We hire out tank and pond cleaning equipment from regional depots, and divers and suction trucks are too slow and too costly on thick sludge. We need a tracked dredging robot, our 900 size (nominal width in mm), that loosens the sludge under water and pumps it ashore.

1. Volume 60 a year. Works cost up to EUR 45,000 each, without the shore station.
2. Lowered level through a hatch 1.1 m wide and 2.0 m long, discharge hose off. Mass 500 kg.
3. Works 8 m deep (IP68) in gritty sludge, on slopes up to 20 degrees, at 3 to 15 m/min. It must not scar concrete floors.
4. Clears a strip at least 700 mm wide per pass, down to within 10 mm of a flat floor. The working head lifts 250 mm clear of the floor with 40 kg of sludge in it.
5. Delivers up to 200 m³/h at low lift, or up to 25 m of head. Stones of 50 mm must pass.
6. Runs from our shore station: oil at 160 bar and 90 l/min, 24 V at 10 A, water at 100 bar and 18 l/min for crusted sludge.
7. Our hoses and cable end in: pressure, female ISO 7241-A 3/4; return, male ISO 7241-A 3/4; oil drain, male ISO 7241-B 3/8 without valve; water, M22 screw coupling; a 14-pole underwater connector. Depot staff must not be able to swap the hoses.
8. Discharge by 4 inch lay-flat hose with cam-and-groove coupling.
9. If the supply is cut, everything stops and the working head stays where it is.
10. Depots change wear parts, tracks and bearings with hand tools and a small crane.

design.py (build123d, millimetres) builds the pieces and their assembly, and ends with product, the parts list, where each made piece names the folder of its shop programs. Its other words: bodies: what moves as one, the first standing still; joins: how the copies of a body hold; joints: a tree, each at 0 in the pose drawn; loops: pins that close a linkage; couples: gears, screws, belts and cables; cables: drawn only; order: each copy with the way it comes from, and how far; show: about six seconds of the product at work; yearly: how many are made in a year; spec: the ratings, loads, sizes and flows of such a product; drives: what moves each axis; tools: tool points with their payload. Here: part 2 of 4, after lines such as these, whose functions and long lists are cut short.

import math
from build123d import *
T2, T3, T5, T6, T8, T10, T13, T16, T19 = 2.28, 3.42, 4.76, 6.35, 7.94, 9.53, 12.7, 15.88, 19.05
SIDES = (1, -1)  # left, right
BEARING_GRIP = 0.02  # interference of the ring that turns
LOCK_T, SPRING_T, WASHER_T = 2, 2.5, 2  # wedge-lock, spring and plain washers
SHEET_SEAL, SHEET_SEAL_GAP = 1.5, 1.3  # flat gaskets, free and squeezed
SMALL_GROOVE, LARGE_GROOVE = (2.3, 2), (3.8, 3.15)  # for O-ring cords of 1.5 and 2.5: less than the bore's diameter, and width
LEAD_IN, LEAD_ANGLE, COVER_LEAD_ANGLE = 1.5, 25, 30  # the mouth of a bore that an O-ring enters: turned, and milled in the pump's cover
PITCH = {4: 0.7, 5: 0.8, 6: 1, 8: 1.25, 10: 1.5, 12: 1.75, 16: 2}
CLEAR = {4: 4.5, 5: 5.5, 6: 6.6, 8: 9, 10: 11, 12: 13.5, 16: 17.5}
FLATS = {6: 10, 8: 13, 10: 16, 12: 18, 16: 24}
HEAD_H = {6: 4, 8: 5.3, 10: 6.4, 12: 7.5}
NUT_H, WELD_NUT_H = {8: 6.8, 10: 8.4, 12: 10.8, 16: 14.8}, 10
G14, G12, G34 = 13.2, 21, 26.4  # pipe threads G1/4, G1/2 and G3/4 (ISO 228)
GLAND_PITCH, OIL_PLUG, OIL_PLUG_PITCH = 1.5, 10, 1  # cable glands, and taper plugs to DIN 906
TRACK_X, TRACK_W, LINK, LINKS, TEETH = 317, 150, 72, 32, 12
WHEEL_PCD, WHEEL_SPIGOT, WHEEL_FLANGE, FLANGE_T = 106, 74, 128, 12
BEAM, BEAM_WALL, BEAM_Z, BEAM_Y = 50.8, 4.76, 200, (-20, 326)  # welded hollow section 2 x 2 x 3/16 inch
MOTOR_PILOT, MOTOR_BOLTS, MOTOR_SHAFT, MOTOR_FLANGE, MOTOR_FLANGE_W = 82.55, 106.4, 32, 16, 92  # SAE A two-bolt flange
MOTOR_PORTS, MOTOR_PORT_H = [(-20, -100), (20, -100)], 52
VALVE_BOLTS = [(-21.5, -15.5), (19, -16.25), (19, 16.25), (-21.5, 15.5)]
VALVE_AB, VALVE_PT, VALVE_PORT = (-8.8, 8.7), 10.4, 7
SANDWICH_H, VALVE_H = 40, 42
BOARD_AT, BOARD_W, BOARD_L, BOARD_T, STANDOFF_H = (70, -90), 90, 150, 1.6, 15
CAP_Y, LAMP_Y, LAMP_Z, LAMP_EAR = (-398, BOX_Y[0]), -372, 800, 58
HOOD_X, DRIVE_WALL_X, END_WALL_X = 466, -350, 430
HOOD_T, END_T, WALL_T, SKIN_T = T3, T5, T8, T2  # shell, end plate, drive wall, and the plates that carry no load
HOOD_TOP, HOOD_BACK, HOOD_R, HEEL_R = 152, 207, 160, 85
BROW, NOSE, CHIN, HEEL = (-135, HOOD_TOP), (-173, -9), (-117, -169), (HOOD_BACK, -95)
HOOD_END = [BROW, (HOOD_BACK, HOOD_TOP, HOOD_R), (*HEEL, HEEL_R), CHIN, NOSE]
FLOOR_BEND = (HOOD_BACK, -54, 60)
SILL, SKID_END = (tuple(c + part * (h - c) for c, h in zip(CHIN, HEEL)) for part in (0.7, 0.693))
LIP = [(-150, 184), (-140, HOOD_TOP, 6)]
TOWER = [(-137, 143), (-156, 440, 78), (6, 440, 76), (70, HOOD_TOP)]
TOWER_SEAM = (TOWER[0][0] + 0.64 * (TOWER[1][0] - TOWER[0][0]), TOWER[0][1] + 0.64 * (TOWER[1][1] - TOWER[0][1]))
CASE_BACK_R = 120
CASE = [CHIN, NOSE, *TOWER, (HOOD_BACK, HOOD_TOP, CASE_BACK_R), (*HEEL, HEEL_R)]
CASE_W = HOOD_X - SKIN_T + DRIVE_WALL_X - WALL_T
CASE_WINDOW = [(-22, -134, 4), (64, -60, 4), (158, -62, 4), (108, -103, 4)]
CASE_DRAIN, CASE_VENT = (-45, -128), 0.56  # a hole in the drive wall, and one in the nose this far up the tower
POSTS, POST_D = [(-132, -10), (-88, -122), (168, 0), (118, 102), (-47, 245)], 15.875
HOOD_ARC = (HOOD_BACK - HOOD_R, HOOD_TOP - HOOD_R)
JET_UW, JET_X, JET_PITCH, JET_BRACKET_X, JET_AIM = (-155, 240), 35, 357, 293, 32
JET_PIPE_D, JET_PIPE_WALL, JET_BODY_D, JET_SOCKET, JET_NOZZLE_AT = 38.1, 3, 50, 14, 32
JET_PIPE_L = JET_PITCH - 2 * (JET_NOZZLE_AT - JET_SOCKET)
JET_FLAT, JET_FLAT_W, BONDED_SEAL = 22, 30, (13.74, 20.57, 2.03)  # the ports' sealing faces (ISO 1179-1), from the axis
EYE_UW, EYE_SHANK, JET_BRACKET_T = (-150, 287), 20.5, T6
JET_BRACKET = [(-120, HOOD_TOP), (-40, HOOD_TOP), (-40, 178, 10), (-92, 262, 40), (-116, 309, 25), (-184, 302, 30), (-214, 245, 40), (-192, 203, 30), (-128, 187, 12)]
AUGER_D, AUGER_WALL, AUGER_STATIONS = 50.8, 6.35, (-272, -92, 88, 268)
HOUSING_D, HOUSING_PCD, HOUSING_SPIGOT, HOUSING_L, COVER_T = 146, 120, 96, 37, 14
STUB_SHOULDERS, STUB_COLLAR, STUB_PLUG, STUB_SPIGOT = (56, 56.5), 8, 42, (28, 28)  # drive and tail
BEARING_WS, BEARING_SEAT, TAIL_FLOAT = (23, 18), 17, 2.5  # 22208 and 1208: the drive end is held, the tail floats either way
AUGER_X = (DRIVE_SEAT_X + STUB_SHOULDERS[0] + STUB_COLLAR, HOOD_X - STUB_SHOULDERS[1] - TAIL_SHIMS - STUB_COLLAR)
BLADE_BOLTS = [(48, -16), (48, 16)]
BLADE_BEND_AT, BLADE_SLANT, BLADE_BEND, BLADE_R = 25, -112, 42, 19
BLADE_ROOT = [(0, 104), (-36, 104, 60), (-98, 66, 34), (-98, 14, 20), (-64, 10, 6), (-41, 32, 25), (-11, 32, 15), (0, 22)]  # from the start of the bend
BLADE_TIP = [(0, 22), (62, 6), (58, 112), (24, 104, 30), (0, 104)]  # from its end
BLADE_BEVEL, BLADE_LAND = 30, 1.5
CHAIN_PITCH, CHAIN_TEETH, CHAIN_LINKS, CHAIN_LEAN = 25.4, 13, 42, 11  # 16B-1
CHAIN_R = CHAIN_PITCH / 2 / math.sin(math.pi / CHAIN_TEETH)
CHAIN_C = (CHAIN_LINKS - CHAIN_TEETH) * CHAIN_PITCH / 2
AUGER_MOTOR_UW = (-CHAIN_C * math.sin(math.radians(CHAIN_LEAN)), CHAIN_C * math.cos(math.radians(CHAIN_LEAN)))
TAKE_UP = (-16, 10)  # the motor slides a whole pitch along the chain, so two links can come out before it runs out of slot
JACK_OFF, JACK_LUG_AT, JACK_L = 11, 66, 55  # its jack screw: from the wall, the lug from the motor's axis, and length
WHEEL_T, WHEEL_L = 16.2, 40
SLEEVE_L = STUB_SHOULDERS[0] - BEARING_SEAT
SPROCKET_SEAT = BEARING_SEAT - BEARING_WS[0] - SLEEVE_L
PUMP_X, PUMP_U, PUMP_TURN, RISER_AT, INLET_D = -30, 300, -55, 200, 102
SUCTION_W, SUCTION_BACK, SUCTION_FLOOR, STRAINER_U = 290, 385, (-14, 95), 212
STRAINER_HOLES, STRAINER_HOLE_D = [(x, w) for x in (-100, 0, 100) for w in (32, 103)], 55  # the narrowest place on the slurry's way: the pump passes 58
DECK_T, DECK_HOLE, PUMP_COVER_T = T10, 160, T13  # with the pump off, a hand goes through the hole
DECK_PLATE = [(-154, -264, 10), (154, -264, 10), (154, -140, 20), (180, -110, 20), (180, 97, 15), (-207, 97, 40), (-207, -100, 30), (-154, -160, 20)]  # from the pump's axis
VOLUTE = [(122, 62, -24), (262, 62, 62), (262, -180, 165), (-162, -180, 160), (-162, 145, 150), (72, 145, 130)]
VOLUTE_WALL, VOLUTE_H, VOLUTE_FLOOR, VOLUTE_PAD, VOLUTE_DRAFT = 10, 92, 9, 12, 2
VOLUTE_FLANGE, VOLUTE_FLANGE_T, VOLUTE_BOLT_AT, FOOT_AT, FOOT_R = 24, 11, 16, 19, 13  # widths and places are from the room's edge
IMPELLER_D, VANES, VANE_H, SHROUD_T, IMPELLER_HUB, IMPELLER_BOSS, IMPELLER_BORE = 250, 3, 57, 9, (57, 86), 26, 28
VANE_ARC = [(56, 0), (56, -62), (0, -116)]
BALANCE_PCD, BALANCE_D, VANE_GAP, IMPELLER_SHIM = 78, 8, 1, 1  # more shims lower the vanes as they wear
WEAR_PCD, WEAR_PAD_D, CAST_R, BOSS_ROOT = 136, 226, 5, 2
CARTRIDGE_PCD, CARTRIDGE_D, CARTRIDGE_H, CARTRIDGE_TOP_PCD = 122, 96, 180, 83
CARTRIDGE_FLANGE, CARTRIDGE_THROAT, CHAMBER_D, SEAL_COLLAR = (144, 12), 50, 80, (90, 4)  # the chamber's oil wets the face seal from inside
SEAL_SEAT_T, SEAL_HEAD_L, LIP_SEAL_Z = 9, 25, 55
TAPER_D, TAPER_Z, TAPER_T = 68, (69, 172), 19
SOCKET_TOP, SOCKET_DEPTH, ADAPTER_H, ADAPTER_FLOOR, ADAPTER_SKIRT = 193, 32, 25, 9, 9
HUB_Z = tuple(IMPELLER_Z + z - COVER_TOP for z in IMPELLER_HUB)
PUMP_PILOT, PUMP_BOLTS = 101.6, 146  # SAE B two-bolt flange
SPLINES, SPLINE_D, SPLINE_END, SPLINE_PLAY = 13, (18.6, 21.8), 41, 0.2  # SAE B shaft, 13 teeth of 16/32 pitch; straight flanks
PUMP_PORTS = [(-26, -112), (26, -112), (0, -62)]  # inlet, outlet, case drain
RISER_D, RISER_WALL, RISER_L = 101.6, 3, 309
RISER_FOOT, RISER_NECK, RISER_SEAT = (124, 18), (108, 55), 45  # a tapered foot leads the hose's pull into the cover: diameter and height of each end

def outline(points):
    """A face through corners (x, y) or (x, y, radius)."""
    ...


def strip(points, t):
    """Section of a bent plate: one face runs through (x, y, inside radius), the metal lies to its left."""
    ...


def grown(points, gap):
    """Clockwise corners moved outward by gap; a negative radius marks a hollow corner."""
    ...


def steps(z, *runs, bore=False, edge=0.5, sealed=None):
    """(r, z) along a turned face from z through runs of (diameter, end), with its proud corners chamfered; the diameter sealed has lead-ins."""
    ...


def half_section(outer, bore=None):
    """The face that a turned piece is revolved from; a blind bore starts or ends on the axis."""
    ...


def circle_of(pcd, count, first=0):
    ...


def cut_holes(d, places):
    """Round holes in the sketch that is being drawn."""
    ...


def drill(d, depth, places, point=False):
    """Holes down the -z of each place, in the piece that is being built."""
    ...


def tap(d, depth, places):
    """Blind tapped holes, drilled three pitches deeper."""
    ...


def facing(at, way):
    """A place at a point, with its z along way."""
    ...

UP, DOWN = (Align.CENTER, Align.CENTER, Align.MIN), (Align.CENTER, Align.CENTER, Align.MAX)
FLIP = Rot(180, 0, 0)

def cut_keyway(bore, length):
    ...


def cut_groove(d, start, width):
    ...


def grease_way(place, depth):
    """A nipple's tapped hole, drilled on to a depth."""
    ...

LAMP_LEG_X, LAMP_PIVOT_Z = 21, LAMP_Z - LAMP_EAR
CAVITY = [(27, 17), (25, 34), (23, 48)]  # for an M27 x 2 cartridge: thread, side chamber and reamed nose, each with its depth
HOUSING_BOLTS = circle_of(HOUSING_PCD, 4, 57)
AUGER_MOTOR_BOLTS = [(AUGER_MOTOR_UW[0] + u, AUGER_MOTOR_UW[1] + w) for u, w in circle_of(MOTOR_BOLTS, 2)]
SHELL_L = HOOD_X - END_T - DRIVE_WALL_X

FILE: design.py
LIP_HOLES, LIP_R = [(14, 10), (116, 6), (SHELL_L - 14, 10)], 12  # place and diameter; the lip's corners


def make_hood_shell():
    lean = Vector(*LIP[0]) - Vector(*LIP[1][:2])
    with BuildPart() as shell:
        section = strip([SILL, FLOOR_BEND, (HOOD_BACK, HOOD_TOP, HOOD_R - HOOD_T), *LIP[::-1]], HOOD_T)
        extrude(section, SHELL_L)
        fillet(shell.faces().sort_by(Axis.Y)[-1].edges().sort_by(SortBy.LENGTH)[:2], LIP_R)
        with BuildSketch(Plane.XY.offset(PUMP_X - DRIVE_WALL_X)):  # the way into the suction box
            add(outline([HOOD_ARC, *[(HOOD_ARC[0] + u, HOOD_ARC[1] + w) for u, w in (circle_of(500, 1, a)[0] for a in (3, 58))]]))
        extrude(amount=SUCTION_W / 2 - 5, both=True, mode=Mode.SUBTRACT)
        at = Vector(*LIP[0]) - lean.normalized() * 12
        for z, d in LIP_HOLES:
            drill(d, 3 * HOOD_T, [facing((at.X, at.Y, z), (lean.Y, -lean.X, 0)) * Pos(0, 0, HOOD_T)])
    return shell.part


def make_end_plate():
    with BuildPart() as plate:
        with BuildSketch():
            add(outline(HOOD_END))
            cut_holes(HOUSING_SPIGOT + 0.4, [(0, 0)])
            cut_holes(CLEAR[12], HOUSING_BOLTS)
            cut_holes(10, [(160, -60)])  # drains the end box
        extrude(amount=END_T)
    return plate.part


def make_end_liner():
    with BuildPart() as plate:
        with BuildSketch():
            add(outline(grown([*HOOD_END[:2], (*FLOOR_BEND[:2], FLOOR_BEND[2] + HOOD_T), SILL, (*CHIN, 6 + HOOD_T), (*NOSE, 6 + HOOD_T)], -HOOD_T)))
            cut_holes(86, [(0, 0)])
        extrude(amount=SKIN_T)
    return plate.part


SKID_W = 55
SHOE_L, SHOE_W, SHOE_T, SHOE_X = 190, 32, 8, 418  # a plastic shoe under each skid keeps blades and sill off the concrete
SHOE_SCREWS, SHOE_SINK = (-65, 0, 65), 0.5
SKID_WAY = (Vector(*HEEL) - Vector(*CHIN)).normalized()
SHOE_AT = Vector(*CHIN) + SKID_WAY * 128
SKID_HOLES = [facing(SHOE_AT + SKID_WAY * x, (SKID_WAY.Y, -SKID_WAY.X, 0)) for x in SHOE_SCREWS]
BAND_HOLE = facing((*(c + 0.14 * (n - c) for c, n in zip(CHIN, NOSE)), 0), (CHIN[1] - NOSE[1], NOSE[0] - CHIN[0], 0))


def make_end_band():
    top = [n + 0.965 * (b - n) for n, b in zip(NOSE, BROW)]
    narrow = HOOD_X - END_T - END_WALL_X
    with BuildPart() as band:
        extrude(strip([top, (*NOSE, 6), (*CHIN, 6), SKID_END], HOOD_T), SKID_W)
        along = Plane(origin=(*CHIN, 0), x_dir=(SILL[0] - CHIN[0], SILL[1] - CHIN[1], 0), z_dir=(0, 0, 1))
        with Locations(Location(along) * Pos(22, -10, 0)):  # the skid is wider than the nose
            Box(90, 400, SKID_W - narrow, align=(Align.MAX, Align.MIN, Align.MIN), mode=Mode.SUBTRACT)
            with Locations((0, 30, 0)):
                Box(100, 400, SKID_W - narrow, align=Align.MIN, mode=Mode.SUBTRACT)
        drill(13, HOOD_T, [Pos(0, 0, SKID_W - narrow / 2) * BAND_HOLE])
        drill(CLEAR[8], HOOD_T, [Pos(0, 0, SHOE_X - HOOD_X + END_T + SKID_W) * hole for hole in SKID_HOLES])
    return band.part


def make_skid_shoe():
    """z points to the floor, x aft along the skid."""
    mouth = 1.12 * 8 + SHOE_SINK
    with BuildPart() as shoe:
        Box(SHOE_L, SHOE_W, SHOE_T, align=UP)
        chamfer(shoe.edges().group_by(Axis.Z)[-1].filter_by(Axis.Y), 4)
        drill(CLEAR[8], SHOE_T, [Pos(x, 0, SHOE_T) for x in SHOE_SCREWS])
        with Locations(*[Pos(x, 0, SHOE_T) for x in SHOE_SCREWS]):
            Cone(0, mouth, mouth, align=DOWN, mode=Mode.SUBTRACT)
    return shoe.part


def make_drive_wall():
    with BuildPart() as wall:
        with BuildSketch():
            add(outline(CASE))
            add(outline(CASE_WINDOW), mode=Mode.SUBTRACT)
            cut_holes(8, [CASE_DRAIN])
            cut_holes(HOUSING_SPIGOT + 0.4, [(0, 0)])
            cut_holes(CLEAR[12], HOUSING_BOLTS)
            for width, places in ((MOTOR_PILOT + 0.45, [AUGER_MOTOR_UW]), (CLEAR[12], AUGER_MOTOR_BOLTS)):
                with Locations(*[Pos(*p) * Rot(0, 0, CHAIN_LEAN) * Pos(0, sum(TAKE_UP) / 2) for p in places]):
                    SlotCenterToCenter(TAKE_UP[1] - TAKE_UP[0], width, rotation=90, mode=Mode.SUBTRACT)
        extrude(amount=WALL_T)
    return wall.part


def make_nut_plate():  # slides with the auger's motor
    with BuildPart() as plate:
        with BuildSketch():
            SlotCenterToCenter(MOTOR_BOLTS, 28)
            Circle(34)
            cut_holes(44, [(0, 0)])
            cut_holes(12, circle_of(MOTOR_BOLTS, 2))
        extrude(amount=T10)
    return plate.part


def make_jack_lug():
    with BuildPart() as lug:
        with BuildSketch():
            add(outline([(-17, 0), (17, 0), (11, 2 * JACK_OFF, 6), (-11, 2 * JACK_OFF, 6)]))
            cut_holes(10, [(0, JACK_OFF)])
        extrude(amount=T13)
    return lug.part


def make_case_nose():
    (u0, w0), (u1, w1, _) = TOWER[:2]
    with BuildPart() as band:
        extrude(strip([TOWER_SEAM, (*TOWER[0], 6), (*NOSE, 6), (*CHIN, 6), SILL], T3), CASE_W)
        drill(13, T3, [Pos(0, 0, CASE_W - 16) * BAND_HOLE])
        drill(CLEAR[8], T3, [Pos(0, 0, HOOD_X - SKIN_T - SHOE_X) * hole for hole in SKID_HOLES])
        drill(5, T3, [facing((u0 + CASE_VENT * (u1 - u0), w0 + CASE_VENT * (w1 - w0), 22), (w0 - w1, u1 - u0, 0))])
    return band.part


def make_case_crown():
    with BuildPart() as band:
        extrude(strip([TOWER[3], *[(u, w, r - SKIN_T) for u, w, r in TOWER[2:0:-1]], TOWER_SEAM], SKIN_T), CASE_W)
    return band.part


def make_case_back():
    with BuildPart() as band:
        extrude(strip([SILL, (*HEEL, HEEL_R - T3), (HOOD_BACK, HOOD_TOP, CASE_BACK_R - T3), TOWER[3]], T3), CASE_W)
    return band.part


POST_TAP = 20


def make_cover_post():
    with BuildPart() as post:
        Cylinder(POST_D / 2, CASE_W, align=UP)
        tap(8, POST_TAP, [Pos(0, 0, CASE_W)])
    return post.part


def make_case_cover():
    with BuildPart() as cover:
        with BuildSketch():
            add(outline(CASE))
            cut_holes(CLEAR[8], POSTS)
        extrude(amount=SKIN_T)
    return cover.part


def make_suction_cheek():
    with BuildPart() as cheek:
        with BuildSketch():
            add(outline([(84, HOOD_TOP), (84, 60), (HOOD_BACK, SUCTION_FLOOR[0] - 6), (SUCTION_BACK + 6, SUCTION_FLOOR[1] - 6), (SUCTION_BACK + 6, HOOD_TOP)]))
            cut_holes(2 * HOOD_R, [HOOD_ARC])
            with Locations((HOOD_BACK, HOOD_ARC[1])):
                Rectangle(100, 100, align=Align.MAX, mode=Mode.SUBTRACT)
        extrude(amount=T3)
    return cheek.part


def make_suction_floor():
    low, high = SUCTION_FLOOR
    with BuildPart() as floor:
        extrude(strip([(HOOD_BACK + 1.8, low), (SUCTION_BACK, high, 6), (SUCTION_BACK, HOOD_TOP)], T3), SUCTION_W)
    return floor.part


def make_strainer():
    with BuildPart() as plate:
        with BuildSketch():
            with Locations((0, HOOD_TOP)):
                Rectangle(SUCTION_W, 156, align=(Align.CENTER, Align.MAX))
            cut_holes(STRAINER_HOLE_D, STRAINER_HOLES)
        extrude(amount=T5)
    return plate.part


def round_volute(gap, *parts):
    """Points at parts of the way round the volute, a gap outside its room."""
    return [tuple(outline(grown(VOLUTE, gap)).outer_wire() @ part)[:2] for part in parts]


VOLUTE_BOLTS = round_volute(VOLUTE_BOLT_AT, *(k / 14 for k in range(14)))
VOLUTE_DOWELS = round_volute(VOLUTE_BOLT_AT, 3.5 / 14, 10.5 / 14)
VOLUTE_FEET = round_volute(FOOT_AT, 0.02, 0.475, 0.57, 0.93)  # round the inlet, two close beside each cheek of the suction box
DECK_SCREWS = [Vector(p).rotate(Axis.Z, PUMP_TURN) for p in VOLUTE_FEET]


def make_pump_deck():
    with BuildPart() as deck:
        with BuildSketch():
            add(outline(DECK_PLATE))
            cut_holes(DECK_HOLE, [(0, 0)])
            cut_holes(CLEAR[10], DECK_SCREWS)
        extrude(amount=DECK_T)
    return deck.part


# ---------------------------------------------------------------- water-jet bar

JET_SEAT = JET_PIPE_D + 0.3
JET_BORE, JET_CAP_DEPTH, JET_CAP_L = 25, JET_NOZZLE_AT + 7, JET_NOZZLE_AT + 20
JET_CAP = steps(0, (JET_BODY_D, JET_CAP_L), edge=1), None
JET_COLLAR = steps(0, (JET_BODY_D, 2 * JET_NOZZLE_AT), edge=1), steps(0, (JET_SEAT, JET_SOCKET), (JET_BORE, 2 * JET_NOZZLE_AT - JET_SOCKET), (JET_SEAT, 2 * JET_NOZZLE_AT), bore=True)
JET_NOZZLE_PORT = facing((JET_FLAT, 0, JET_NOZZLE_AT), (1, 0, 0))
JET_INLET_TURN = 130
JET_INLET_PORT = Rot(0, 0, JET_INLET_TURN) * JET_NOZZLE_PORT


def make_jet_bracket():
    with BuildPart() as bracket:
        with BuildSketch():
            add(outline(JET_BRACKET))
            cut_holes(JET_PIPE_D + 0.4, [JET_UW])
            cut_holes(12, [EYE_UW])
        extrude(amount=JET_BRACKET_T)
    return bracket.part


def make_jet_pipe():
    with BuildPart() as pipe:
        with BuildSketch():
            Circle(JET_PIPE_D / 2)
            Circle(JET_PIPE_D / 2 - JET_PIPE_WALL, mode=Mode.SUBTRACT)
        extrude(amount=JET_PIPE_L)
    return pipe.part


def cut_jet_ports(*turns):
    for turn in turns:
        with Locations(Rot(0, 0, turn) * Pos(JET_FLAT, 0, JET_NOZZLE_AT)):
            Box(JET_BODY_D, JET_BODY_D, JET_FLAT_W, align=(Align.MIN, Align.CENTER, Align.CENTER), mode=Mode.SUBTRACT)
        drill(G14, JET_FLAT, [Rot(0, 0, turn) * JET_NOZZLE_PORT])


def make_jet_cap():
    with BuildPart() as cap:
        revolve(half_section(JET_CAP[0]), Axis.Z)
        drill(JET_SEAT, JET_SOCKET, [FLIP])
        drill(JET_BORE, JET_CAP_DEPTH, [FLIP], point=True)
        cut_jet_ports(0)
    return cap.part


def make_jet_collar():
    with BuildPart() as collar:
        revolve(half_section(*JET_COLLAR), Axis.Z)
        cut_jet_ports(0, JET_INLET_TURN)
    return collar.part


# ---------------------------------------------------------------- auger

AUGER_L = AUGER_X[1] - AUGER_X[0]
PLUG_D = AUGER_D - 2 * AUGER_WALL - 0.4
HOUSING_THROAT, COVER_THROAT = (52, 21), (52, -9.5)  # bore, and the shoulder that a seal stops on
HOUSING = steps(-FLANGE_T, (HOUSING_D, 0), (HOUSING_SPIGOT, 22), (84, HOUSING_L)), steps(-FLANGE_T, (80, BEARING_SEAT), (70, 19), HOUSING_THROAT, (62, HOUSING_L), bore=True, sealed=80)  # a 40 x 80 bearing, two 45 x 62 x 8 seals
BEARING_Z = BEARING_SEAT - BEARING_WS[0], BEARING_SEAT - BEARING_WS[1] - TAIL_FLOAT
COVER_SPIGOTS, COVER_GROOVE = (FLANGE_T + BEARING_Z[0], FLANGE_T + BEARING_Z[1] - TAIL_FLOAT), (80 - SMALL_GROOVE[0], 2, SMALL_GROOVE[1])
BLIND_COVER = steps(-COVER_T, (HOUSING_D, 0), (79.9, COVER_SPIGOTS[1])), None
BLIND_RECESS = (70, 18)
OPEN_COVER_T, OPEN_NOSE = 11, 18
OPEN_COVER = steps(-OPEN_NOSE, (76, -OPEN_COVER_T), (HOUSING_D, 0), (79.9, COVER_SPIGOTS[0])), steps(-OPEN_NOSE, (62, COVER_THROAT[1]), (COVER_THROAT[0], 1), (70, COVER_SPIGOTS[0]), bore=True)
COVER_NIPPLES = [Rot(0, 0, turn) * facing((HOUSING_D / 2, 0, -OPEN_COVER_T / 2), (1, 0, 0)) for turn in (12, 102)]  # open and blind cover
COVER_WAY = (HOUSING_D - COVER_THROAT[0]) / 2 + 1
JOURNAL_D, STUB_END = 40 + BEARING_GRIP, STUB_SHOULDERS[0] + STUB_COLLAR + STUB_PLUG
DRIVE_END = SPROCKET_SEAT - WHEEL_L + 1
DRIVE_STUB = steps(DRIVE_END, (MOTOR_SHAFT, SPROCKET_SEAT + 0.5), (JOURNAL_D, STUB_SHOULDERS[0]), (AUGER_D, STUB_END - STUB_PLUG), (PLUG_D, STUB_END)), None  # welded into the tube
SLEEVE_D, SLEEVE_BORE, SLEEVE_GRIP = 45, 40.1, 0.04
SLEEVE = steps(0, (SLEEVE_D, SLEEVE_L)), steps(0, (SLEEVE_BORE, SLEEVE_L), bore=True, sealed=SLEEVE_BORE)  # under the seals: clamped each side of the drive bearing, and pressed on the tail stub
SLEEVE_ZS = BEARING_SEAT, SPROCKET_SEAT
SLEEVE_GROOVES = [(40 - SMALL_GROOVE[0], z + SLEEVE_L / 2, SMALL_GROOVE[1]) for z in SLEEVE_ZS]
DRIVE_KEY = (DRIVE_END + 16, 10, 44, 5)  # middle, width, length, depth; it runs out at the end
# The tail stub is centred in a welded socket and drawn against shims on its face by one screw, so that the auger can come out
TAIL_END, TAIL_SCREW_Z, TAIL_SCREW_HEAD = BEARING_Z[1] - 6.5, 18, 20
TAIL_SLEEVE_Z, TAIL_SEAT, TAIL_TIP = BEARING_SEAT - TAIL_FLOAT, SLEEVE_BORE + SLEEVE_GRIP, STUB_SHOULDERS[1] + STUB_SPIGOT[1]
TAIL_RAMP = TAIL_SLEEVE_Z + SLEEVE_L / 3  # from here on the sleeve grips
TAIL_STUB = (steps(TAIL_END, (JOURNAL_D, TAIL_RAMP))[:-1] + steps(TAIL_RAMP, (TAIL_SEAT, TAIL_SLEEVE_Z + SLEEVE_L), (SLEEVE_D - 0.5, STUB_SHOULDERS[1]), (STUB_SPIGOT[0] - 0.04, TAIL_TIP))[1:],
             steps(TAIL_END, (TAIL_SCREW_HEAD, TAIL_SCREW_Z), (CLEAR[12], TAIL_TIP), bore=True, edge=0.1))
TAIL_GROOVE = (37.5, BEARING_Z[1] - 1.85, 1.85)  # DIN 471 40 x 1.75
TAIL_SLEEVE_GROOVE = (40 - SMALL_GROOVE[0], TAIL_SLEEVE_Z + SLEEVE_L / 4, SMALL_GROOVE[1])
SPIGOT_GROOVE = (STUB_SPIGOT[0] - SMALL_GROOVE[0], TAIL_TIP - 7, SMALL_GROOVE[1])
TAIL_SOCKET_L, TAIL_SOCKET_DEPTH = STUB_COLLAR + STUB_PLUG, STUB_SPIGOT[1] + 2
TAIL_SOCKET = steps(0, (AUGER_D, STUB_COLLAR), (PLUG_D, TAIL_SOCKET_L)), [*steps(0, (STUB_SPIGOT[0], TAIL_SOCKET_DEPTH), bore=True, sealed=STUB_SPIGOT[0])[:2], (STUB_SPIGOT[0] / 2, TAIL_SOCKET_DEPTH), (6, TAIL_SOCKET_DEPTH), (6, TAIL_SOCKET_L)]
END_TAP = 24


def key_place(d, z, width, length, depth):
    return Location(Plane(origin=(d / 2 - depth, 0, z), x_dir=(0, 0, 1), z_dir=(1, 0, 0)))


def cut_keyseat(d, z, width, length, depth):
    with Locations(key_place(d, z, width, length, depth)):
        add(Solid.extrude(outline([(i * length / 2, j * width / 2, width / 2) for i, j in ((1, 1), (-1, 1), (-1, -1), (1, -1))]), (0, 0, width)), mode=Mode.SUBTRACT)


def make_auger_tube():
    with BuildPart() as tube:
        with BuildSketch():
            Circle(AUGER_D / 2)
            Circle(AUGER_D / 2 - AUGER_WALL, mode=Mode.SUBTRACT)
        extrude(amount=AUGER_L)
    return tube.part


def make_blade_lug():
    with BuildPart() as lug:
        with BuildSketch():
            add(outline([(8, -11), (36, -52, 12), (69, -28, 40), (69, 28, 40), (36, 52, 12), (8, 11)]))
            Circle(AUGER_D / 2, mode=Mode.SUBTRACT)
            cut_holes(CLEAR[10], BLADE_BOLTS)
        extrude(amount=T8)
    return lug.part


BLADE_SEAT = Rot(0, 0, BLADE_SLANT) * Pos(BLADE_BEND_AT, 0, 0)  # where the bend starts
BLADE_WING = BLADE_SEAT * Pos(0, 0, T6 + BLADE_R) * Rot(0, -BLADE_BEND, 0) * Pos(0, 0, -T6 - BLADE_R)
BLADE_EDGE = BLADE_TIP[1:3]


def make_left_blade():
    """x runs out from the shaft and -y leads; the cutting wing is bent toward +z."""
    (x0, y0), (x1, y1) = BLADE_EDGE
    low, high = BLADE_ROOT[-1][1], BLADE_ROOT[0][1]
    rise = T6 - BLADE_LAND
    with BuildPart() as blade:
        extrude(BLADE_SEAT * outline(BLADE_ROOT), T6, (0, 0, 1))
        hinge = Axis((0, 0, T6 + BLADE_R), (0, -1, 0)).located(BLADE_SEAT)
        revolve(BLADE_SEAT * (Plane.YZ * outline([(low, 0), (high, 0), (high, T6), (low, T6)])), hinge, BLADE_BEND)
        extrude(BLADE_WING * outline(BLADE_TIP), T6, Plane(BLADE_WING).z_dir)
        drill(CLEAR[10], T6, [Pos(*p, T6) for p in BLADE_BOLTS])
        edge = Plane(origin=((x0 + x1) / 2, (y0 + y1) / 2, 0), x_dir=(y0 - y1, x1 - x0, 0), z_dir=(x1 - x0, y1 - y0, 0))
        bevel = BLADE_WING * (edge * outline([(-1, -1), (rise / math.tan(math.radians(BLADE_BEVEL)), -1), (rise / math.tan(math.radians(BLADE_BEVEL)), 0), (0, rise), (-1, rise)]))
        extrude(bevel, high - low, both=True, mode=Mode.SUBTRACT)
    return blade.part


def make_right_blade():
    with BuildPart() as blade:
        add(mirror(make_left_blade(), Plane.XY, mode=Mode.PRIVATE))
    return blade.part


def make_bearing_housing():
    with BuildPart() as housing:
        revolve(half_section(*HOUSING), Axis.Z)
        drill(CLEAR[12], FLANGE_T, HOUSING_BOLTS)
    return housing.part


def make_blind_cover():
    with BuildPart() as cover:
        revolve(half_section(*BLIND_COVER), Axis.Z)
        drill(*BLIND_RECESS, [Pos(0, 0, BLIND_COVER[0][-1][1])])
        cut_groove(*COVER_GROOVE)
        drill(CLEAR[12], COVER_T, HOUSING_BOLTS)
        grease_way(COVER_NIPPLES[1], COVER_WAY)
    return cover.part


def make_open_cover():
    with BuildPart() as cover:
        revolve(half_section(*OPEN_COVER), Axis.Z)
        cut_groove(*COVER_GROOVE)
        drill(CLEAR[12], OPEN_COVER_T, HOUSING_BOLTS)
        grease_way(COVER_NIPPLES[0], COVER_WAY)
    return cover.part


def make_drive_stub():
    with BuildPart() as stub:
        revolve(half_section(*DRIVE_STUB), Axis.Z)
        for groove in SLEEVE_GROOVES:
            cut_groove(*groove)
        cut_keyseat(MOTOR_SHAFT, *DRIVE_KEY)
        tap(10, END_TAP, [Pos(0, 0, DRIVE_END) * FLIP])
    return stub.part


def make_tail_stub():
    with BuildPart() as stub:
        revolve(half_section(*TAIL_STUB), Axis.Z)
        for groove in (TAIL_GROOVE, TAIL_SLEEVE_GROOVE, SPIGOT_GROOVE):
            cut_groove(*groove)
    return stub.part


def make_tail_socket():
    with BuildPart() as socket:
        revolve(half_section(*TAIL_SOCKET), Axis.Z)
    return socket.part


def make_seal_sleeve():
    with BuildPart() as sleeve:
        revolve(half_section(*SLEEVE), Axis.Z)
    return sleeve.part


def make_chain_wheel():
    """16B-1, 13 teeth: the teeth are centred on z = 0, the hub points along +z."""
    with BuildPart() as wheel:
        with BuildSketch(Plane.XY.offset(-WHEEL_T / 2)):
            Circle(58.6)
            with PolarLocations(CHAIN_R, CHAIN_TEETH):
                Circle(8.1, mode=Mode.SUBTRACT)
                add(outline([(-3, -7.5), (8, -13), (8, 13), (-3, 7.5)]), mode=Mode.SUBTRACT)
        extrude(amount=WHEEL_T)
        Cylinder(39, WHEEL_L - WHEEL_T / 2, align=UP)
        Cylinder(MOTOR_SHAFT / 2 + 0.01, 2 * WHEEL_L, mode=Mode.SUBTRACT)
        cut_keyway(MOTOR_SHAFT, WHEEL_L)
        drill(8, 25, [facing((0, 39, 23), (0, 1, 0))])
    return wheel.part

def make_roller_chain():
    """Round two equal wheels, at the origin and at x = CHAIN_C."""
    run, pins = CHAIN_C / CHAIN_PITCH, []
    for k in range(CHAIN_LINKS):
        lap, s = divmod(k, CHAIN_LINKS // 2)
        start = Pos(CHAIN_C, 0) * Rot(0, 0, 180) if lap else Pos(0, 0)
        pins.append((start * Pos(min(s, run) * CHAIN_PITCH, 0) * Rot(0, 0, -max(s - run, 0) * 360 / CHAIN_TEETH) * Pos(0, CHAIN_R)).position)
    links = [Pos((p + q) / 2) * Rot(0, 0, math.degrees(math.atan2(q.Y - p.Y, q.X - p.X))) for p, q in zip(pins, pins[1:] + pins[:1])]
    with BuildPart() as chain:
        for first, z, t in ((0, 8.51, 4.2), (1, 12.8, 3.1)):
            for low in (z, -z - t):
                with BuildSketch(Plane.XY.offset(low)):
                    with Locations(*links[first::2]):
                        SlotCenterToCenter(CHAIN_PITCH, 21)
                extrude(amount=t)
        with Locations(*pins):
            Cylinder(15.88 / 2, 17.02)
            Cylinder(8.28 / 2, 36.1)
    return chain.part


# ---------------------------------------------------------------- slurry pump

PUMP_SHAFT_Z, SEAL_TRACK_D, HUB_SHOULDER = (HUB_Z[0] + 1, SOCKET_TOP), 35 + BEARING_GRIP, HUB_Z[1] + IMPELLER_SHIM
# The face seal's head stands on the impeller's shims, and its seat lies under a shoulder: the slurry's pressure shuts the faces and holds the seat home
SEAL_SEAT_Z = HUB_SHOULDER + SEAL_HEAD_L
SEAL_PLATE_TOP, SEAL_PLATE_STEP, SEAL_TRACK_END = SEAL_SEAT_Z + SEAL_SEAT_T + 3, 18, LIP_SEAL_Z - 8
CARTRIDGE = (steps(0, CARTRIDGE_FLANGE, (CARTRIDGE_D - 0.1, CARTRIDGE_H)),
             steps(0, (SEAL_COLLAR[0] + 0.4, SEAL_COLLAR[1]), (CHAMBER_D, LIP_SEAL_Z), (62, LIP_SEAL_Z + 7), (CARTRIDGE_THROAT, TAPER_Z[0] - 4), (60, TAPER_Z[0]), (TAPER_D, CARTRIDGE_H), bore=True, sealed=CHAMBER_D))
SEAL_PLATE = (steps(-PUMP_COVER_T, (CHAMBER_D - 0.1, 0), SEAL_COLLAR, (CHAMBER_D - 0.1, SEAL_PLATE_STEP), (70, SEAL_PLATE_TOP)),
              steps(-PUMP_COVER_T, (62, SEAL_SEAT_Z + 1), (50, SEAL_SEAT_Z + SEAL_SEAT_T), (42, SEAL_PLATE_TOP), bore=True, sealed=50))
SEAL_PLATE_GROOVES = [(CHAMBER_D - SMALL_GROOVE[0], z, SMALL_GROOVE[1]) for z in (-8, 12)]
*OIL_PORTS, CARTRIDGE_NIPPLE = [facing((0, CARTRIDGE_D / 2, z), (0, 1, 0)) for z in (24, 48, 101, 145)]  # the chamber's drain and level plugs; a plug that lets old grease out of the bearings, and their nipple
SPINDLE = steps(PUMP_SHAFT_Z[0], (IMPELLER_BORE, HUB_SHOULDER), (SEAL_TRACK_D, SEAL_TRACK_END), (JOURNAL_D, TAPER_Z[0] + TAPER_T), (47, TAPER_Z[1] - TAPER_T), (JOURNAL_D, TAPER_Z[1]), (36, SOCKET_TOP)), None
SPINDLE_KEY = (IMPELLER_BORE, sum(HUB_Z) / 2, 8, 25, 4)
SOCKET_PILOT = (SPLINE_D[0] + 2 * SPLINE_PLAY, SOCKET_DEPTH + 6)  # deeper than the teeth, for the broach's chips
PILOT_RING = (108, LARGE_GROOVE[0] / 2)  # recess for the O-ring under the motor's flange
SPACER = steps(TAPER_Z[1], (TAPER_D - 0.1, CARTRIDGE_H)), steps(TAPER_Z[1], (59, CARTRIDGE_H), bore=True)  # faced on assembly to leave the shaft 0.05 of end float
ADAPTER = (steps(-ADAPTER_SKIRT, (112, 0), (176, ADAPTER_H)),
           steps(-ADAPTER_SKIRT, (CARTRIDGE_D, 0), (56, ADAPTER_FLOOR), (PUMP_PILOT + 0.05, ADAPTER_H - PILOT_RING[1]), (PILOT_RING[0], ADAPTER_H), bore=True, sealed=CARTRIDGE_D))
CARTRIDGE_GROOVE = (CARTRIDGE_D - LARGE_GROOVE[0], CARTRIDGE_H - 6.4, LARGE_GROOVE[1])
CARTRIDGE_BOLTS, ADAPTER_SCREWS = circle_of(CARTRIDGE_PCD, 4, 45), circle_of(CARTRIDGE_TOP_PCD, 8)
WEAR_SCREWS = circle_of(WEAR_PCD, 4, 45)
VOLUTE_TAP, FOOT_TAP, CARTRIDGE_TAP, STUD_H, DOWEL_D = 14, 22, 14, 30, 6
STUD_RELIEF = 16  # a countersink under the cartridge's flange clears each stud's weld
RISER_BORE = RISER_D - 2 * RISER_WALL
FOOT = ([*steps(0, RISER_FOOT)[:2], *[(d / 2, z) for d, z in (RISER_FOOT, RISER_NECK)]], steps(0, (RISER_BORE, RISER_SEAT), (RISER_D + 0.4, RISER_NECK[1]), bore=True))


def spline(play):
    """Corners of the pump motor's spline, grown by play."""
    root, tip = (d / 2 + play for d in SPLINE_D)
    tooth = [(root, -1.75 - play / 2), (tip, -0.8 - play / 2), (tip, 0.8 + play / 2), (root, 1.75 + play / 2)]
    return [tuple(Vector(p).rotate(Axis.Z, 360 * k / SPLINES))[:2] for k in range(SPLINES) for p in tooth]


def volute_rim(z, gap):
    return (Pos(0, 0, z) * outline(grown(VOLUTE, gap))).outer_wire()


def volute_body(low, top):
    """The volute's outside, with its draft: wall, flange and a boss over each foot."""
    under = VOLUTE_H - VOLUTE_FLANGE_T
    wall, flange = (Solid.make_loft([volute_rim(z, gap - VOLUTE_DRAFT * (1 - z / VOLUTE_H)) for z in zs], ruled=True) for gap, zs in ((VOLUTE_WALL, (low, under)), (VOLUTE_FLANGE, (under, top))))
    body = wall + flange
    body = body.fillet(2, body.faces().filter_by(Plane.XY).sort_by(Axis.Z)[1].inner_wires()[0].edges())
    for foot in VOLUTE_FEET:
        inward = outline(VOLUTE).closest_points(Vertex(*foot, 0))[0] - Vector(foot)
        place = Location(Plane(origin=foot, x_dir=inward, z_dir=(0, 0, 1)))
        radii = {z: FOOT_R + VOLUTE_DRAFT * z / VOLUTE_H for z in (low, top)}
        body += place * Solid.make_loft([(Pos(0, 0, z) * outline([(FOOT_AT, -r), (FOOT_AT, r), (-r, r, r), (-r, -r, r)])).outer_wire() for z, r in radii.items()], ruled=True)
    return body


def volute_room(top, pad):
    """The spiral room above the floor and the wear plate's pad."""
    room = Solid.make_loft([volute_rim(z, -VOLUTE_DRAFT * (1 - z / VOLUTE_H)) for z in (VOLUTE_FLOOR, top)], ruled=True)
    foot = WEAR_PAD_D / 2 + VOLUTE_PAD
    return room.fillet(CAST_R, room.edges().group_by(Axis.Z)[0]) - Solid.make_cone(foot, foot - pad, pad)


def make_volute():
    with BuildPart() as volute:
        add(volute_body(0, VOLUTE_H))
        add(volute_room(VOLUTE_H, VOLUTE_PAD), mode=Mode.SUBTRACT)
        drill(INLET_D, VOLUTE_PAD, [Pos(0, 0, VOLUTE_PAD)])
        drill(CLEAR[8], VOLUTE_PAD, [Pos(*p, VOLUTE_PAD) for p in WEAR_SCREWS])
        tap(8, VOLUTE_TAP, [Pos(*p, VOLUTE_H) for p in VOLUTE_BOLTS])
        drill(DOWEL_D - 0.02, VOLUTE_FLANGE_T, [Pos(*p, VOLUTE_H) for p in VOLUTE_DOWELS])
        tap(10, FOOT_TAP, [Pos(*p) * FLIP for p in VOLUTE_FEET])
    return volute.part


def make_wear_plate():  # screwed from below, so that no screw's head lies in the sand's way
    with BuildPart() as plate:
        with BuildSketch():
            Circle(IMPELLER_D / 2)
            cut_holes(INLET_D, [(0, 0)])
            cut_holes(8, WEAR_SCREWS)
        extrude(amount=T10)
    return plate.part


def vane(low, top):
    """One backward-curved vane, thicker toward the shroud."""
    rims = []
    for z in (low, top):
        with BuildSketch(Plane.XY.offset(z), mode=Mode.PRIVATE) as rim:
            SlotArc(Edge.make_three_point_arc(*VANE_ARC), 10 + 3 * z / VANE_H)
        rims.append(rim.sketch.face().outer_wire())
    return Solid.make_loft(rims, ruled=True)


BALANCE_HOLES = circle_of(BALANCE_PCD, VANES, 30)


def impeller_blank(stock):
    """Shroud and vanes, with stock on the faces that are turned."""
    back = VANE_H + SHROUD_T + stock
    with BuildPart(mode=Mode.PRIVATE) as blank:
        with Locations((0, 0, VANE_H)):
            (Cone(IMPELLER_D / 2 + stock, IMPELLER_D / 2 + stock - 0.5, back - VANE_H, align=UP) if stock else Cylinder(IMPELLER_D / 2, SHROUD_T, align=UP))
        with PolarLocations(0, VANES):
            add(vane(-stock, VANE_H))
        shroud = blank.faces().filter_by(Plane.XY).filter_by_position(Axis.Z, VANE_H - 1, VANE_H + 1)[0]
        fillet([edge for wire in shroud.inner_wires() for edge in wire.edges()], CAST_R)
    return blank.part


def make_impeller():
    with BuildPart() as impeller:
        add(impeller_blank(0))
        with Locations((0, 0, VANE_H + SHROUD_T)):
            Cylinder(IMPELLER_BOSS, IMPELLER_HUB[1] - VANE_H - SHROUD_T, align=UP)
            Cone(IMPELLER_BOSS + BOSS_ROOT, IMPELLER_BOSS, BOSS_ROOT, align=UP)
        drill(IMPELLER_BORE + 0.02, IMPELLER_HUB[1], [Pos(0, 0, IMPELLER_HUB[1])])
        cut_keyway(IMPELLER_BORE, IMPELLER_HUB[1])
        drill(BALANCE_D, SHROUD_T, [Pos(*p, VANE_H + SHROUD_T) for p in BALANCE_HOLES])  # they ease the thrust, and the pressure on the seal
    return impeller.part


def make_volute_gasket():
    with BuildPart() as gasket:
        with BuildSketch():
            add(outline(grown(VOLUTE, VOLUTE_FLANGE)))
            add(outline(VOLUTE), mode=Mode.SUBTRACT)
            cut_holes(CLEAR[8], VOLUTE_BOLTS)
            cut_holes(CLEAR[6], VOLUTE_DOWELS)
        extrude(amount=SHEET_SEAL)
    return gasket.part


def make_pump_cover():
    with BuildPart() as cover:
        with BuildSketch():
            add(outline(grown(VOLUTE, VOLUTE_FLANGE + 2)))
            cut_holes(CHAMBER_D, [(0, 0)])
            cut_holes(RISER_BORE, [(RISER_AT, 0)])
            cut_holes(CLEAR[8], VOLUTE_BOLTS)
            cut_holes(DOWEL_D + 0.2, VOLUTE_DOWELS)
        extrude(amount=PUMP_COVER_T)
        with Locations((0, 0, PUMP_COVER_T)):
            Cone(CHAMBER_D / 2, CHAMBER_D / 2 + LEAD_IN * math.tan(math.radians(COVER_LEAD_ANGLE)), LEAD_IN, align=DOWN, mode=Mode.SUBTRACT)
    return cover.part


def make_riser_foot():
    with BuildPart() as foot:
        revolve(half_section(*FOOT), Axis.Z)
    return foot.part


def make_riser():
    with BuildPart() as riser:
        with BuildSketch():
            Circle(RISER_D / 2)
            Circle(RISER_D / 2 - RISER_WALL, mode=Mode.SUBTRACT)
        extrude(amount=RISER_L)
    return riser.part


def make_cartridge():
    with BuildPart() as cartridge:
        revolve(half_section(*CARTRIDGE), Axis.Z)
        cut_groove(*CARTRIDGE_GROOVE)
        drill(CLEAR[10], CARTRIDGE_FLANGE[1], [Pos(*p, CARTRIDGE_FLANGE[1]) for p in CARTRIDGE_BOLTS])
        with Locations(*CARTRIDGE_BOLTS):
            Cone(STUD_RELIEF / 2, 0, STUD_RELIEF / 2, align=UP, mode=Mode.SUBTRACT)
        tap(6, CARTRIDGE_TAP, [Pos(*p, CARTRIDGE_H) for p in ADAPTER_SCREWS])
        drill(OIL_PLUG, CARTRIDGE_D / 2, OIL_PORTS)
        grease_way(CARTRIDGE_NIPPLE, CARTRIDGE_D / 2)
    return cartridge.part


def make_seal_plate():
    with BuildPart() as plate:
        revolve(half_section(*SEAL_PLATE), Axis.Z)
        for groove in SEAL_PLATE_GROOVES:
            cut_groove(*groove)
    return plate.part


def make_pump_shaft():
    with BuildPart() as shaft:
        revolve(half_section(*SPINDLE), Axis.Z)
        cut_keyseat(*SPINDLE_KEY)
        tap(10, END_TAP, [Pos(0, 0, PUMP_SHAFT_Z[0]) * FLIP])
        drill(*SOCKET_PILOT, [Pos(0, 0, SOCKET_TOP)], point=True)
        extrude(Pos(0, 0, SOCKET_TOP) * outline(spline(SPLINE_PLAY)), -SOCKET_DEPTH, mode=Mode.SUBTRACT)
    return shaft.part


def make_bearing_spacer():
    with BuildPart() as spacer:
        revolve(half_section(*SPACER), Axis.Z)
    return spacer.part


def make_motor_adapter():
    with BuildPart() as adapter:
        revolve(half_section(*ADAPTER), Axis.Z)
        drill(CLEAR[6], ADAPTER_FLOOR, [Pos(*p, ADAPTER_FLOOR) for p in ADAPTER_SCREWS])
        drill(12, ADAPTER_H, [Pos(*p, ADAPTER_H) for p in circle_of(PUMP_BOLTS, 2)])
    return adapter.part


# ---------------------------------------------------------------- bought parts

def hexagon(flats, length, at=Pos()):
    """A chamfered hexagon from z = 0 up, for the piece that is being built."""
    r, c = flats / 2, flats * 0.062
    prism = Solid.extrude(outline(circle_of(flats / math.cos(math.pi / 6), 6)), (0, 0, length))
    return at * (prism & Solid.revolve(half_section([(r, 0), (r * 1.16, c), (r * 1.16, length - c), (r, length)]), 360, Axis.Z))


def hex_bolt(d, length):
    with BuildPart() as bolt:
        add(hexagon(FLATS[d], HEAD_H[d]))
        revolve(half_section([(d / 2 - 0.6, -length), (d / 2, 0.6 - length), (d / 2, 0)]), Axis.Z)
    return bolt.part


def hex_nut(d):
    with BuildPart() as nut:
        add(hexagon(FLATS[d], NUT_H[d]))
        Cylinder(d / 2, NUT_H[d], align=UP, mode=Mode.SUBTRACT)
    return nut.part


def lock_nut(d):
    """ISO 7040, with a nylon insert."""
    with BuildPart() as nut:
        add(hexagon(FLATS[d], NUT_H[d]))
        Cylinder(0.47 * FLATS[d], NUT_H[d] + 0.3 * d, align=UP)
        chamfer(nut.edges().group_by(Axis.Z)[-1], 0.07 * FLATS[d])
        Cylinder(d / 2, 2 * NUT_H[d], align=UP, mode=Mode.SUBTRACT)
    return nut.part


def o_ring(bore, cord):
    with BuildPart() as part:
        Torus((bore + cord) / 2, cord / 2)
    return part.part


def oblong_ring(middle):
    """An O-ring with a cord of 2.5, as it lies in a groove round a face."""
    way = middle.outer_wire()
    with BuildPart() as part:
        with BuildSketch(Plane(origin=way @ 0, z_dir=way % 0)):
            Circle(1.25)
        sweep(path=way)
    return part.part


def make_oil_plug():
    with BuildPart() as plug:
        Cylinder(OIL_PLUG / 2, 8, align=DOWN)
        chamfer(plug.edges().filter_by(GeomType.CIRCLE), 0.6 * OIL_PLUG_PITCH)
        with BuildSketch():
            RegularPolygon(2.5, 6, major_radius=False)
        extrude(amount=-4, mode=Mode.SUBTRACT)
    return plug.part


def make_box_plug():
    with BuildPart() as plug:
        revolve(half_section(steps(-16, (G34, 0), (32, 4))), Axis.Z)
        with BuildSketch(Plane.XY.offset(4)):
            RegularPolygon(6, 6, major_radius=False)
        extrude(amount=-9, mode=Mode.SUBTRACT)
    return plug.part


def make_spring_washer():
    """DIN 127 B for M12, pressed flat."""
    with BuildPart() as washer:
        Cylinder(21.1 / 2, SPRING_T, align=UP)
        Cylinder(12.2 / 2, SPRING_T, align=UP, mode=Mode.SUBTRACT)
        with Locations(Pos(10, 0, SPRING_T / 2) * Rot(30, 0, 0)):
            Box(10, 0.6, 10, mode=Mode.SUBTRACT)
    return washer.part


def make_dowel():
    with BuildPart() as dowel:
        revolve(half_section(steps(0, (DOWEL_D, 20), edge=0.6)), Axis.Z)
    return dowel.part


def in_groove(groove):
    return Pos(0, 0, groove[1] + groove[2] / 2)


NIPPLE_HEAD = [(3, 3), (2.45, 4.4), (2.45, 5.8), (3.25, 6.8), (3.25, 7.9), (1.6, 10.5)]


def make_angled_nipple():
    with BuildPart() as nipple:
        Cylinder(3, 5.5, align=DOWN)
        chamfer(nipple.edges().group_by(Axis.Z)[0], 0.6)
        with BuildSketch():
            RegularPolygon(4.5, 6, major_radius=False, rotation=30)
        extrude(amount=12.5)
        head = facing((1.5, 0, 8), (1, 0, 0))
        revolve(head * half_section(NIPPLE_HEAD), Axis(head))
        drill(2.5, 13.5, [Pos(0, 0, 8)])
    return nipple.part


def make_grease_nipple():
    with BuildPart() as nipple:
        Cylinder(3, 5.5, align=DOWN)
        chamfer(nipple.edges().group_by(Axis.Z)[0], 0.6)
        with BuildSketch():
            RegularPolygon(3.5, 6, major_radius=False, rotation=30)
        extrude(amount=3)
        revolve(half_section(NIPPLE_HEAD), Axis.Z)
        drill(2.5, 8.5, [Pos(0, 0, 3)])
    return nipple.part


def socket_screw(d, length, head):
    """ISO 4762 for head "cap", ISO 10642 for "flat", ISO 4026 for "none"."""
    cap, key = {4: (7, 3), 5: (8.5, 4), 6: (10, 5), 8: (13, 6), 10: (16, 8), 12: (18, 10)}[d]
    top, key = {"cap": ([(d / 2, 0), (cap / 2, 0), (cap / 2, 0.9 * d), (cap / 2 - 0.1 * d, d)], key), "flat": ([(d / 2, -0.62 * d), (1.12 * d, 0)], 0.6 * d), "none": ([(d / 2, 0)], d / 2)}[head]
    with BuildPart() as screw:
        revolve(half_section([(d / 2 - 0.5, -length), (d / 2, 0.5 - length), *top]), Axis.Z)
        with BuildSketch(Plane.XY.offset(top[-1][1])):
            RegularPolygon(key / 2, 6, major_radius=False)
        extrude(amount=-0.5 * d, mode=Mode.SUBTRACT)
    return screw.part


def threaded_rod(d, length):
    with BuildPart() as rod:
        Cylinder(d / 2, length, align=DOWN)
    return rod.part


def ring(bore, outside, width):
    with BuildPart() as part:
        Cylinder(outside / 2, width, align=UP)
        Cylinder(bore / 2, width, align=UP, mode=Mode.SUBTRACT)
    return part.part


def make_taper_cup():
    with BuildPart() as cup:
        revolve(half_section([(33, 0), (34, 1), (34, 14.5)], [(28.5, 0), (32.1, 14.5)]), Axis.Z)
    return cup.part


def make_taper_cone():
    """Inner ring with its rollers and cage."""
    with BuildPart() as cone:
        revolve(half_section([(23, 0), (23, 1), (28.95, 2), (31.93, 14), (26, 15.5), (26, TAPER_T)], [(20, 0), (20, TAPER_T)]), Axis.Z)
    return cone.part


def lip_seal(shaft, outside, width):
    """The open side, with the spring, faces +z."""
    r, h = shaft / 2, (outside - shaft) / 2
    rim = [(0.93, 0), (1, 0.1), (1, 0.9), (0.93, 1), (0.76, 1), (0.72, 0.95), (0.72, 0.28)]
    lips = [(0.3, 0.28), (0.3, 0.56), (0.4, 0.66), (0.3, 0.95), (0.23, 0.95), (0, 0.72), (0.2, 0.28), (0, 0.1), (0, 0.04), (0.22, 0)]
    with BuildPart() as seal:
        revolve(Plane.XZ * outline([(r + a * h, b * width) for a, b in rim] + [(r + a * width, b * width) for a, b in lips]), Axis.Z)
    return seal.part


def make_seal_head():
    """The turning half of the mechanical seal: collar, spring, bellows and carbide face."""
    length = SEAL_HEAD_L
    coil = [(25 - 2.5 * (k % 2), 4 + 2.5 * k) for k in range(7)]
    with BuildPart() as head:
        revolve(half_section([(26, 0), (26, 3), *coil, (25, length - 3), (23, length - 3), (23, length)], [(17.5, 0), (17.5, length - 4), (18.5, length - 4), (18.5, length)]), Axis.Z)
    return head.part


def circlip(groove, t, back, lug, hole, wide, gap):
    inner, apart = groove / 2, gap / 2 + wide / 2
    with BuildPart() as clip:
        with BuildSketch() as flat:
            with Locations((0, 0.2 * back)):
                Circle(inner + 0.8 * back)
            with Locations((-apart, -0.6 * inner), (apart, -0.6 * inner)):
                Rectangle(wide, inner + lug, align=(Align.CENTER, Align.MAX))
            Circle(inner + lug, mode=Mode.INTERSECT)
            Circle(inner, mode=Mode.SUBTRACT)
            Rectangle(gap, inner + 2 * lug, align=(Align.CENTER, Align.MAX), mode=Mode.SUBTRACT)
            fillet(flat.vertices(), 0.15 * back)
            cut_holes(hole, [(s * apart, -math.sqrt((inner + lug - hole) ** 2 - apart**2)) for s in SIDES])
        extrude(amount=t)
    return clip.part


def make_eye_bolt():
    with BuildPart() as bolt:
        Cylinder(6, EYE_SHANK, align=DOWN)
        chamfer(bolt.faces().sort_by(Axis.Z)[0].edges(), 0.6 * PITCH[12])
        Cylinder(15, 4.5, align=UP)
        with Locations((0, 0, 4.5)):
            Cone(14.7, 3.36, 5.5, align=UP)
        with Locations(Pos(0, 0, 26) * Rot(90, 0, 0)):
            Torus(21, 6)
    return bolt.part


def make_weld_nut():
    with BuildPart() as nut:
        add(hexagon(19, WELD_NUT_H))
        Cylinder(6, WELD_NUT_H, align=UP, mode=Mode.SUBTRACT)
    return nut.part


def parallel_key(width, high, length, square=False):
    with BuildPart() as key:
        with BuildSketch():
            (Rectangle if square else SlotOverall)(length, width)
        extrude(amount=high)
    return key.part


def two_bolt_flange(span, across_flats):
    with BuildSketch() as flange:
        add(outline([(span / 2 + 14, -13, 12), (span / 2 + 14, 13, 12), (0, across_flats * 0.6, across_flats / 2), (-span / 2 - 14, 13, 12), (-span / 2 - 14, -13, 12), (0, -across_flats * 0.6, across_flats / 2)]))
        cut_holes(CLEAR[12], circle_of(span, 2))
    return flange.sketch


ORBITAL_PORTS = [facing((x, MOTOR_PORT_H, z), (0, 1, 0)) for x, z in MOTOR_PORTS]
SHAFT_SHOULDER, SHAFT_END = TRACK_X - T19 / 2 - FLANGE_T - (TRACK_X - BEAM / 2 - T13), 68


def orbital_motor(length, body):
    """The flange's face is z = 0, the shaft points to +z and the ports to +y."""
    with BuildPart() as motor:
        extrude(two_bolt_flange(MOTOR_BOLTS, MOTOR_FLANGE_W), -MOTOR_FLANGE)
        Cylinder(MOTOR_PILOT / 2, 6, align=UP)
        revolve(half_section(steps(-length, (body - 7, 14 - length), (body, -126), (82, -122), (85, -MOTOR_FLANGE), edge=1.5)), Axis.Z)
        with Locations((0, 0, MOTOR_PORTS[0][1])):
            Box(72, MOTOR_PORT_H, 40, align=(Align.CENTER, Align.MIN, Align.CENTER))
        add([hexagon(13, 6, Pos(*p, -length) * FLIP) for p in circle_of(58, 7)])
        drill(G12, 14, ORBITAL_PORTS)
        drill(38.1, 66, [Pos(0, 0, 6)])
    return motor.part


def make_orbital_shaft():
    with BuildPart() as shaft:
        revolve(half_section(steps(-59.9, (38, SHAFT_SHOULDER), (MOTOR_SHAFT, SHAFT_END))), Axis.Z)
        with Locations(key_place(MOTOR_SHAFT, 42, 10, 45, 5)):
            add(parallel_key(10, 8, 45))
        drill(10, END_TAP, [Pos(0, 0, SHAFT_END)])
    return shaft.part


PISTON_PORTS = [facing((-55, y, z), (-1, 0, 0)) for y, z in PUMP_PORTS]


def make_piston_motor():
    """The flange's face is z = 0, the shaft points to +z and the ports to -x."""
    with BuildPart() as motor:
        extrude(Rot(0, 0, 90) * two_bolt_flange(PUMP_BOLTS, 116), -MOTOR_FLANGE)
        Cylinder(PUMP_PILOT / 2, 8, align=UP)
        revolve(half_section(steps(-145, (96, -134), (108, -90), (102, -MOTOR_FLANGE), edge=2)), Axis.Z)
        with Locations((0, 0, -90)):
            Box(55, 92, 88, align=(Align.MAX, Align.CENTER, Align.CENTER))
        drill(G34, 16, PISTON_PORTS[:2])
        drill(G12, 14, PISTON_PORTS[2:])
        drill(SPLINE_D[1] + 0.3, 8, [Pos(0, 0, 8)])
        drill(32.1, 60, [Pos()])
    return motor.part


def make_piston_shaft():
    with BuildPart() as shaft:
        revolve(half_section(steps(-59.9, (32, -0.1), (SPLINE_D[1] + 0.2, 8))), Axis.Z)
        extrude(outline(spline(0)), SPLINE_END)
    return shaft.part


VALVE_WAYS = [(x, 0) for x in VALVE_AB] + [(0, s * VALVE_PT) for s in SIDES]
COIL_PLUGS = [Pos(s * 58, 0, 74) for s in SIDES]


def make_sandwich_valve():
    with BuildPart() as valve:
        Box(76, 46, SANDWICH_H, align=UP)
        add([hexagon(22, 14, facing((s * 38, 0, SANDWICH_H / 2), (s, 0, 0))) for s in SIDES])
        drill(5.4, SANDWICH_H, [Pos(*p, SANDWICH_H) for p in VALVE_BOLTS])
        drill(VALVE_PORT, SANDWICH_H, [Pos(*p, SANDWICH_H) for p in VALVE_WAYS])
    return valve.part


def make_solenoid_valve():
    with BuildPart() as valve:
        Box(66, 46, VALVE_H, align=UP)
        with Locations(Pos(0, 0, 22) * Rot(0, 90, 0)):
            Cylinder(20.5, 170)
            Cylinder(13, 196)
        with Locations(*COIL_PLUGS):
            Box(28, 28, 36, align=DOWN)
        drill(5.4, VALVE_H, [Pos(*p, VALVE_H) for p in VALVE_BOLTS])
        drill(VALVE_PORT, 15, [Pos(*p) * FLIP for p in VALVE_WAYS])
    return valve.part


PUMP_COIL_PLUG = Pos(0, 44, 40) * Rot(-90, 0, 0)


def make_pump_valve():
    """A screw-in cartridge: it takes oil at its nose and lets it out at the side."""
    with BuildPart() as valve:
        revolve(half_section(steps(-CAVITY[2][1] + 1, (CAVITY[2][0] - 0.05, -CAVITY[1][1]), (20, 1 - CAVITY[0][1]), (CAVITY[0][0], 0))), Axis.Z)
        add(hexagon(32, 8))
        revolve(half_section(steps(8, (19, 14), (45, 66), (19, 78), edge=1)), Axis.Z)
        with Locations(PUMP_COIL_PLUG):
            Box(28, 28, 30, align=DOWN)
    return valve.part


FITTING = {G14: (19, 18, 14), G12: (27, 25, 20), G34: (32, 33, 28)}  # across flats, ferrule, hose
TAIL_L, STUD_L = 52, {G14: 9, G12: 12, G34: 14}
STRAIGHT, SIDEWAYS = Pos(0, 0, 10), Pos(13, 0, 25) * Rot(0, 90, 0)
TEE_LEGS = Pos(0, 0, 88), Pos(0, 0, 50) * SIDEWAYS
GAUGE_LEG = Pos(0, 0, 25) * Rot(0, 78, 0)
GAUGE_TAIL = GAUGE_LEG * Pos(0, 0, 140)


def hose_fitting(thread, *legs, tees=(), hose=None):
    """A stud that points to -z, and on each leg a swivel nut with the hose's crimped ferrule."""
    flats, (nut, ferrule, _), bore = FITTING[thread][0], FITTING[hose or thread], (hose or thread) / 2
    with BuildPart() as fitting:
        Cylinder(thread / 2, STUD_L[thread], align=DOWN)
        add(hexagon(flats, 9))
        Cylinder(0.36 * flats, legs[0].position.Z + 1 if not tees else 25, align=UP)
        for leg in (leg for leg in legs if leg != STRAIGHT):
            with Locations((0, 0, 25 if tees else legs[-1].position.Z)):
                Box(26, 0.9 * flats, 26)
        for z in tees:  # test-point tees in the leg
            with Locations(GAUGE_LEG):
                Cylinder(10, z + 26, align=UP)
                Cylinder(12, 50, align=UP)
            with Locations(GAUGE_LEG * Pos(0, 0, z)):
                Box(26, 24, 22)
            add([hexagon(flats, 12, GAUGE_LEG * Pos(0, 0, z - 25)), hexagon(17, 13, GAUGE_LEG * Pos(-12, 0, z) * Rot(0, -90, 0))])
        for leg in legs:
            add(hexagon(nut, 16, leg))
            revolve(leg * half_section(steps(-1, (0.6 * nut, 18), (ferrule, TAIL_L), edge=1)), Axis(leg))
            drill(bore, TAIL_L + 13, [leg * Pos(0, 0, TAIL_L)])
        drill(bore, STUD_L[thread] + (25 if tees else legs[-1].position.Z), [Pos(0, 0, -STUD_L[thread]) * FLIP])
    return fitting.part


def screw_in(thread, stud, flats, body, bore=0, neck=0):
    """A nipple, coupler, gland, plug, nozzle or probe: its thread points to -z, and body runs up from its hexagon, which stands on a neck."""
    with BuildPart() as part:
        Cylinder(thread / 2, stud, align=DOWN)
        if neck:
            Cylinder(flats / 2 - 0.5, neck, align=UP)
        add(hexagon(flats, 8, Pos(0, 0, neck)))
        if body:
            revolve(Pos(0, 0, neck) * half_section(steps(7, *body, edge=1)), Axis.Z)
        if bore:
            Cylinder(bore / 2, 200, mode=Mode.SUBTRACT)
    return part.part


def make_standoff():
    undercut = 1.5 * PITCH[4]
    with BuildPart() as standoff:
        Cylinder(4.13, STANDOFF_H, align=UP)
        chamfer(standoff.edges().filter_by(GeomType.CIRCLE), 0.56)
        with BuildSketch():
            RegularPolygon(3.5, 6, major_radius=False, rotation=30)
        extrude(amount=STANDOFF_H, mode=Mode.INTERSECT)
        drill(4, 8, [Pos(0, 0, STANDOFF_H)])
        Cylinder(2 - 0.65 * PITCH[4], undercut, align=DOWN)
        with Locations((0, 0, -undercut)):
            Cylinder(2, 8 - undercut, align=DOWN)
        chamfer(standoff.edges().group_by(Axis.Z)[0], 0.6 * PITCH[4])
    return standoff.part


LAMP_FACE, LAMP_BACK = 88, 26  # from the ear, along the beam
LAMP_LEDS = circle_of(32, 3, 50)


def make_lamp_body():
    """It shines along +z; the ear hangs toward -y."""
    with BuildPart() as lamp:
        revolve(half_section(steps(-LAMP_BACK, (50, -16), (70, 22), (84, LAMP_FACE - 20), (100, LAMP_FACE), edge=2.5)), Axis.Z)
        drill(66, 12, [Pos(0, 0, LAMP_FACE)])
        drill(5, 3, [Pos(*p, LAMP_FACE) for p in circle_of(83, 6)])
        with BuildSketch(Plane.YZ):
            with Locations((-LAMP_EAR / 2, 0)):
                SlotCenterToCenter(LAMP_EAR, 26)
            cut_holes(8, [(-LAMP_EAR, 0)])
        extrude(amount=LAMP_LEG_X - T5, both=True)
    return lamp.part


def make_lamp_glass():
    with BuildPart() as glass:
        Cylinder(33, 7, align=UP)
        drill(21, 7, [Pos(*p, 7) for p in LAMP_LEDS])
    return glass.part


def make_lamp_lens():
    with BuildPart() as lens:
        revolve(half_section([(10.5, 0), (10.5, 7), (7, 9)]), Axis.Z)
    return lens.part
